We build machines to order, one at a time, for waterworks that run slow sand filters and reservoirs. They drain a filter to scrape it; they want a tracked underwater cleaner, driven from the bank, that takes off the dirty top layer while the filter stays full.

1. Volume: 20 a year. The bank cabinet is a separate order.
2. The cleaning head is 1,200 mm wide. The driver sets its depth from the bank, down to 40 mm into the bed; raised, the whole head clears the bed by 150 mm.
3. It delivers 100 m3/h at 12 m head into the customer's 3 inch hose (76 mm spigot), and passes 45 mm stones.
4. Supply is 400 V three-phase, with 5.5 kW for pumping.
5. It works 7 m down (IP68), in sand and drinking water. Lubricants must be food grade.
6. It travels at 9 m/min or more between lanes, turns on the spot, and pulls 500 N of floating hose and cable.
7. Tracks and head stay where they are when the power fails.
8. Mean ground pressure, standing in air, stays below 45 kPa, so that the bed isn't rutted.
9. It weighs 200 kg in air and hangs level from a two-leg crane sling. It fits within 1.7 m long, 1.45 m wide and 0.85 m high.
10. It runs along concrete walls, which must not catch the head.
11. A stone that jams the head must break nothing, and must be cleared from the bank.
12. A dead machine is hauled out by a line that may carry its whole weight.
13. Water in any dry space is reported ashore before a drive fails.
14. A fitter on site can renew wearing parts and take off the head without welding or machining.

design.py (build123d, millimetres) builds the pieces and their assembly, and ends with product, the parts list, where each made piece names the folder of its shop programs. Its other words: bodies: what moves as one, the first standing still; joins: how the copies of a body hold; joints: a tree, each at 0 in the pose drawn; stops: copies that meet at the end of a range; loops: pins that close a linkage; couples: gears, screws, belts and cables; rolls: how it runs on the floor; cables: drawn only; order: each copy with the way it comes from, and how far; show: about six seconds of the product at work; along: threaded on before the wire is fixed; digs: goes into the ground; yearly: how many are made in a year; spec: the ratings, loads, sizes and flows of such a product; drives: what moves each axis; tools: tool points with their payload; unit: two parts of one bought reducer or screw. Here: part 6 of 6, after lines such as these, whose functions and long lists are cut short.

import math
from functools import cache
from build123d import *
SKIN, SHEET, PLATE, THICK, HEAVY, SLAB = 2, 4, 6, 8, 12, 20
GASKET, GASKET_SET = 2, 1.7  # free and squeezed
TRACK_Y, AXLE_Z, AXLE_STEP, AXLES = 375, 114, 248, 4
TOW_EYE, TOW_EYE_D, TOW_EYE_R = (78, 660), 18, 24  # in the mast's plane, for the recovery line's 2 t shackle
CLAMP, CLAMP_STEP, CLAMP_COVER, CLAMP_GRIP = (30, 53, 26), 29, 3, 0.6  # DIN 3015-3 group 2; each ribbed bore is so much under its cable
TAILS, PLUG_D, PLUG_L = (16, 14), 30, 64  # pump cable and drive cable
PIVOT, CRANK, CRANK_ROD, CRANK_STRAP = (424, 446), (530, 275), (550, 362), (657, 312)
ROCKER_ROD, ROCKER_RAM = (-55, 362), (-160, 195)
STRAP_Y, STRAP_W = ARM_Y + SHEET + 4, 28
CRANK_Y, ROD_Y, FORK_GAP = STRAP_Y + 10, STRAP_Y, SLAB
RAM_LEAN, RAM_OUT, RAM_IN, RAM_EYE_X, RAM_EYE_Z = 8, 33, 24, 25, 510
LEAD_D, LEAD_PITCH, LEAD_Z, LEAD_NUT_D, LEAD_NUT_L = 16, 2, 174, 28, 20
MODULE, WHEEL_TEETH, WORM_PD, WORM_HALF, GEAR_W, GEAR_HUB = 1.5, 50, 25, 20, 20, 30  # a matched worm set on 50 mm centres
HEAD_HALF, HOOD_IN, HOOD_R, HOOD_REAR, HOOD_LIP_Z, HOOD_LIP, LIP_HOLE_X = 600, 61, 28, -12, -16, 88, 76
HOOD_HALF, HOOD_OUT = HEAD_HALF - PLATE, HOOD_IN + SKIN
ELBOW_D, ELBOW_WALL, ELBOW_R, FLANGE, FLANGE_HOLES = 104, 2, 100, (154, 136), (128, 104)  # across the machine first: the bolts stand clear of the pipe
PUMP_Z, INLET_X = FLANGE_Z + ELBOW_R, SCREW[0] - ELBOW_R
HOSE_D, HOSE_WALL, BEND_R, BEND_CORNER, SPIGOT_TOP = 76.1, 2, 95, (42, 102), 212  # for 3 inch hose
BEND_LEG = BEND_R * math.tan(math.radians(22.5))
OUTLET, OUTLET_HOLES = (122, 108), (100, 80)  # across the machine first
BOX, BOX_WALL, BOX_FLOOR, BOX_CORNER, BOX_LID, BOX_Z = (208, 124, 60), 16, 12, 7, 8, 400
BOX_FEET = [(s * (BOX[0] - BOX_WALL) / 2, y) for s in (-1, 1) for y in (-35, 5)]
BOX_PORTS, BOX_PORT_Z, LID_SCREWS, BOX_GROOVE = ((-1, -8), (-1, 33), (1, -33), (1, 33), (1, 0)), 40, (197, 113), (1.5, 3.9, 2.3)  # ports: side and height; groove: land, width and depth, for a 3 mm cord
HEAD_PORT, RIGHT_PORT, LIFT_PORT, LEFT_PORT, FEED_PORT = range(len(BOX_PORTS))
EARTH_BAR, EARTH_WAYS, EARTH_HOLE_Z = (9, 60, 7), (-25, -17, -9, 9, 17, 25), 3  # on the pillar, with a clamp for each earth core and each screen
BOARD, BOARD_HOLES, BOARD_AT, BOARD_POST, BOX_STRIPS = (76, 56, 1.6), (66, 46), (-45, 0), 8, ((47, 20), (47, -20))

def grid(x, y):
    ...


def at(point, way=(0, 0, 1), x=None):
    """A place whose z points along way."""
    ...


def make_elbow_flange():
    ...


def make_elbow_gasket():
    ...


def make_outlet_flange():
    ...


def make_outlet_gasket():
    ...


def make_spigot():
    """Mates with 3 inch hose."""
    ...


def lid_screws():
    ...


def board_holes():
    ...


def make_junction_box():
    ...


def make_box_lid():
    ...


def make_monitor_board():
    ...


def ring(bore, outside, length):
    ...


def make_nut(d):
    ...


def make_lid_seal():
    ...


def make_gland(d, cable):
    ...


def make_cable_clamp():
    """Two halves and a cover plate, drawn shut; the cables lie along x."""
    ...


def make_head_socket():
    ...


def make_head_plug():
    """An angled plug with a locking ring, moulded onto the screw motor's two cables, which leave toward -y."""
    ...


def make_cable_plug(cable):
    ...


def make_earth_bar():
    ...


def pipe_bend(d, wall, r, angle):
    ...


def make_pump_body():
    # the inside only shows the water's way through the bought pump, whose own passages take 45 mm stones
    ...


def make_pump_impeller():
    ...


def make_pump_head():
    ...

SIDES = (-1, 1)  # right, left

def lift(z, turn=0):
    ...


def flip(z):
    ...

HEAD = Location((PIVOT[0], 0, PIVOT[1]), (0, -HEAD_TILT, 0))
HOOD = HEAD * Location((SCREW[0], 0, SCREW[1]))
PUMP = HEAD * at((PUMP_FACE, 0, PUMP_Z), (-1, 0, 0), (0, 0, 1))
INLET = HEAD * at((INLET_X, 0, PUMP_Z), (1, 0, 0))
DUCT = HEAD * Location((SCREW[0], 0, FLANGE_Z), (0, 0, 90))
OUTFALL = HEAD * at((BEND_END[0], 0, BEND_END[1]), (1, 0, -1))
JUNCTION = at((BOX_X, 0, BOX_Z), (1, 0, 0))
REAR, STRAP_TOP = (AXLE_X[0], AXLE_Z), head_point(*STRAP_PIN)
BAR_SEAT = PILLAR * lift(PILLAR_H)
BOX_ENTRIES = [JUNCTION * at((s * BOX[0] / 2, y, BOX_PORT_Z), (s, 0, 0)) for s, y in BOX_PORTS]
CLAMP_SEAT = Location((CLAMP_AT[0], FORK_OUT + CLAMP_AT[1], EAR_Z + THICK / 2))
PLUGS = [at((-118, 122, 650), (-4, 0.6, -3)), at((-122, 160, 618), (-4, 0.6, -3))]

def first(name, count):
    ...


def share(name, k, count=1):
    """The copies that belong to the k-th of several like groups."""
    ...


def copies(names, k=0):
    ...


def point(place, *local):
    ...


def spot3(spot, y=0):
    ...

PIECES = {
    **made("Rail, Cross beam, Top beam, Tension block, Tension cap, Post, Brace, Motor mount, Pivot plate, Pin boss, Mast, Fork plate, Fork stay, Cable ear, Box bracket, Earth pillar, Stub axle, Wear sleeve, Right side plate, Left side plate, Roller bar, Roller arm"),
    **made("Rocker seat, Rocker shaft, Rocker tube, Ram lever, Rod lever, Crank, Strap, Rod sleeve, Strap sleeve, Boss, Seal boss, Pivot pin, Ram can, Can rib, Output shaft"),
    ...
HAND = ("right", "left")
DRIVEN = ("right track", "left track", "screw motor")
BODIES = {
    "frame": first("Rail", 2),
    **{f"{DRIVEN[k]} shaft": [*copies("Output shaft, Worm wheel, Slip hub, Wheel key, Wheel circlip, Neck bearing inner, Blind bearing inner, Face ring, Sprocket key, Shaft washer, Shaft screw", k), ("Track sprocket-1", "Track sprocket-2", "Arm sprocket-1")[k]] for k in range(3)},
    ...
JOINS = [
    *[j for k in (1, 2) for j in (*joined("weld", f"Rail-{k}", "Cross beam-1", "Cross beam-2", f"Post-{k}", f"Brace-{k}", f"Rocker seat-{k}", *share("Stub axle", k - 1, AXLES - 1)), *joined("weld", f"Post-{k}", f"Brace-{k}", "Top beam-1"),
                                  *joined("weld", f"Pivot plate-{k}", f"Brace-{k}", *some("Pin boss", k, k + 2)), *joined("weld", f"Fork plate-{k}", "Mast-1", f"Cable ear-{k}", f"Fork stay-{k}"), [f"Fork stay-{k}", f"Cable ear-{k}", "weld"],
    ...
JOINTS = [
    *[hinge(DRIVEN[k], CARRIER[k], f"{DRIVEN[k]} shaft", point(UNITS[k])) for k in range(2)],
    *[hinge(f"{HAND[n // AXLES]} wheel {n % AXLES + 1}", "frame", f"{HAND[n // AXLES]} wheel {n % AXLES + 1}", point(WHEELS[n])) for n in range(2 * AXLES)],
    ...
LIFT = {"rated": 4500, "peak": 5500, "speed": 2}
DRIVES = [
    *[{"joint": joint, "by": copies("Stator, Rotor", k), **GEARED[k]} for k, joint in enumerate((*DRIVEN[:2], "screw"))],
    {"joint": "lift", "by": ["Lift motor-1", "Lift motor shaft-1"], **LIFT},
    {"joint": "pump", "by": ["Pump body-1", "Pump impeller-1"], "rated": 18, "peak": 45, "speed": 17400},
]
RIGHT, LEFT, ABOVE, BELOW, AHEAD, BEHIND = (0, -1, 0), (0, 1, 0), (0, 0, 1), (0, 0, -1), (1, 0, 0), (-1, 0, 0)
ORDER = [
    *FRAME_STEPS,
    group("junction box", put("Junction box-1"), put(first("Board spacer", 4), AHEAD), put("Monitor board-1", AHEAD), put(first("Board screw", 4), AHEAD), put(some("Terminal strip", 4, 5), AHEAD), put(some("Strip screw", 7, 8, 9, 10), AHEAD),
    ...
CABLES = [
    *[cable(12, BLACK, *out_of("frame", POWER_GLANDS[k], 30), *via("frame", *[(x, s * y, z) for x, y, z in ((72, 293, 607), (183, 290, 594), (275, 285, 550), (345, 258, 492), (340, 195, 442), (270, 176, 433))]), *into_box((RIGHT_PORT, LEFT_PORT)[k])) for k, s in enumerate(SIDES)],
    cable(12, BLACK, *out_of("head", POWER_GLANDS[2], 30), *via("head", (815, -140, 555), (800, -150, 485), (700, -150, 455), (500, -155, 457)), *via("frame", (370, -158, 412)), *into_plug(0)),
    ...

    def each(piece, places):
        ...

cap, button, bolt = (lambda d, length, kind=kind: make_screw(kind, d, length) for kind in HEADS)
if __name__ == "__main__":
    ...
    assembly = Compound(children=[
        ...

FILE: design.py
        PUMP * make_pump_body(),  # Pump body-1
        PUMP * make_pump_impeller(),  # Pump impeller-1
        PUMP * make_pump_head(),  # Pump head-1
        HEAD * at((INLET_X, 0, PUMP_Z), (1, 0, 0), (0, 0, -1)) * pipe_bend(ELBOW_D, ELBOW_WALL, ELBOW_R, 90),  # Suction elbow-1
        *each(make_elbow_flange(), [INLET, DUCT]),  # Elbow flange
        *each(make_elbow_gasket(), [joint * lift(-(GASKET + GASKET_SET) / 2) for joint in (INLET, DUCT)]),  # Elbow gasket
        *each(bolt(8, 30), [INLET * Location((*spot, PLATE)) for spot in grid(*FLANGE_HOLES)]),  # Pump bolt
        *each(bolt(8, 25), [DUCT * Location((*spot, PLATE)) for spot in grid(*FLANGE_HOLES)]),  # Duct bolt
        *each(make_nut(8), [DUCT * Location((*spot, 0)) * flip(-PLATE - GASKET_SET) for spot in grid(*FLANGE_HOLES)]),  # Duct nut
        HEAD * Location((BEND_CORNER[0], 0, BEND_CORNER[1])) * flip(BEND_LEG) * pipe_bend(HOSE_D, HOSE_WALL, BEND_R, 45),  # Outlet bend-1
        HEAD * Location((BEND_CORNER[0], 0, BEND_CORNER[1] + BEND_LEG)) * make_spigot(),  # Spigot-1
        OUTFALL * make_outlet_flange(),  # Outlet flange-1
        OUTFALL * lift(THICK - (GASKET - GASKET_SET) / 2) * make_outlet_gasket(),  # Outlet gasket-1
        *each(bolt(8, 20), [OUTFALL * Location((*spot, 0)) * flip(0) for spot in grid(*OUTLET_HOLES)]),  # Outlet bolt

        JUNCTION * make_junction_box(),  # Junction box-1
        *each(make_gland(20, 13), BOX_ENTRIES[RIGHT_PORT:FEED_PORT]),  # Box gland
        BOX_ENTRIES[FEED_PORT] * make_gland(20, TAILS[1]),  # Feed gland-1
        BAR_SEAT * make_earth_bar(),  # Earth bar-1
        BAR_SEAT * lift(EARTH_BAR[2] + 0.6) * cap(5, 16),  # Bar screw-1
        BOX_ENTRIES[HEAD_PORT] * make_head_socket(),  # Head socket-1
        BOX_ENTRIES[HEAD_PORT] * make_head_plug(),  # Head plug-1
        JUNCTION * lift(BOX[2] - BOX_GROOVE[2] / 2) * make_lid_seal(),  # Lid seal-1
        JUNCTION * lift(BOX[2]) * make_box_lid(),  # Box lid-1
        *each(ring(5.3, 10, 1), [JUNCTION * Location((*spot, BOX[2] + BOX_LID)) for spot in lid_screws()]),  # Lid washer
        *each(cap(5, 20), [JUNCTION * Location((*spot, BOX[2] + BOX_LID + 1)) for spot in lid_screws()]),  # Lid screw
        *each(cap(6, 20), [JUNCTION * Location((*spot, 0)) * flip(-PLATE) for spot in BOX_FEET]),  # Box screw
        JUNCTION * Location((*BOARD_AT, BOX_FLOOR + BOARD_POST)) * make_monitor_board(),  # Monitor board-1
        *each(ring(3.2, 6, BOARD_POST), [JUNCTION * Location((*spot, BOX_FLOOR)) for spot in board_holes()]),  # Board spacer
        *each(cap(3, 16), [JUNCTION * Location((*spot, BOX_FLOOR + BOARD_POST + BOARD[2])) for spot in board_holes()]),  # Board screw

        CLAMP_SEAT * make_cable_clamp(),  # Cable clamp-1
        CLAMP_SEAT * lift(CLAMP[2] + CLAMP_COVER) * cap(8, 35),  # Clamp screw-1
        PLUGS[0] * make_cable_plug(TAILS[0]),  # Pump plug-1
        PLUGS[1] * make_cable_plug(TAILS[1]),  # Drive plug-1
    ])

product = {
    "name": "Tracked sand-filter cleaner",
    "yearly": 20,
    "pieces": PIECES,
    "bodies": BODIES,
    "joins": JOINS,
    "joints": JOINTS,
    "stops": [{"joint": "lift", "at": RAM_OUT, "between": ["Ram rod-1", "Ram tube-1"]}, {"joint": "lift", "at": -RAM_IN, "between": ["Ram rod-1", "Ram base-1"]}],
    "loops": [{"between": ["actuator rod", "rocker"], "at": spot3(ROCKER_RAM), "axis": LEFT},
              *[{"between": pair, "at": spot3(spot, s * y), "axis": LEFT} for s, hand in zip(SIDES, HAND) for pair, spot, y in (([f"{hand} rod", f"{hand} crank"], CRANK_ROD, ROD_Y), ([f"{hand} strap", "head"], STRAP_TOP, STRAP_Y + PLATE / 2))]],
    "couples": [*[{"follows": f"{HAND[n // AXLES]} wheel {n % AXLES + 1}", "drive": DRIVEN[n // AXLES], "between": [f"Wheel half-{2 * n + 1}", f"Track sprocket-{n // AXLES + 1}"], "belt": f"Track chain-{n // AXLES + 1}"} for n in range(2 * AXLES)],
                {"follows": "cross shaft", "drive": "screw", "between": first("Screw sprocket", 2), "belt": "Case chain-1"},
                {"follows": DRIVEN[2], "drive": "cross shaft", "between": first("Arm sprocket", 2), "belt": "Arm chain-1"},
                *[{"follows": f"{DRIVEN[k]} rotor", "drive": DRIVEN[k], "ratio": WHEEL_TEETH * (1 if k == 2 else -1), "between": copies("Worm, Worm wheel", k), "unit": True} for k in range(3)],
                {"follows": "lead screw", "drive": "lift", "ratio": 360 / LEAD_PITCH, "between": ["Lead screw-1", "Lead nut-1"], "unit": True}],
    "rolls": {"along": AHEAD, "wheels": [[f"{HAND[n // AXLES]} wheel {n % AXLES + 1}", *share("Wheel half", n, 2)] for n in (0, AXLES)], "driven_by": "right wheel 1"},
    "drives": DRIVES,
    "digs": copies("Hood, Drive end plate, Idle end plate, Right-hand flight, Left-hand flight, Brush, Flap"),
    "tools": [{"on": "Hood-1", "at": point(HOOD), "payload_kg": 10}],  # sediment and hose drag, an estimate
    "cables": CABLES,
    "order": ORDER,
    "show": [{"move": {"lift": -12.5, "screw": -270, "pump": 1800}, "seconds": 1.2},
             {"move": {"right track": 840, "left track": 840, "screw": -1110, "pump": 7200}, "seconds": 2.5, "steady": True},
             {"move": {"lift": RAM_OUT, "screw": -1440, "pump": 9000}, "seconds": 1.3},
             {"move": {"lift": 0, "right track": 360, "left track": 360}, "seconds": 1.5}],
    "spec": {"grams": 200000, "size": [None, 2 * HEAD_HALF, None], "volts": 400, "watts": 5500, "ip": 68,
             "flows": [{"of": "water", "bar": 1.2, "in": point(HOOD, 0, 0, HOOD_OUT + 20), "out": point(HEAD, BEND_CORNER[0], 0, SPIGOT_TOP - 10), "bore": 45}],
             "loads": [{"on": "Mast-1", "newtons": 2250, "way": [-0.7, 0, 0.7], "at": spot3(TOW_EYE)}, {"joint": "lift", "newtons": LIFT["rated"]}, *[{"joint": drive["joint"], "newton_metres": drive["rated"]} for drive in DRIVES[:3]]]},
}
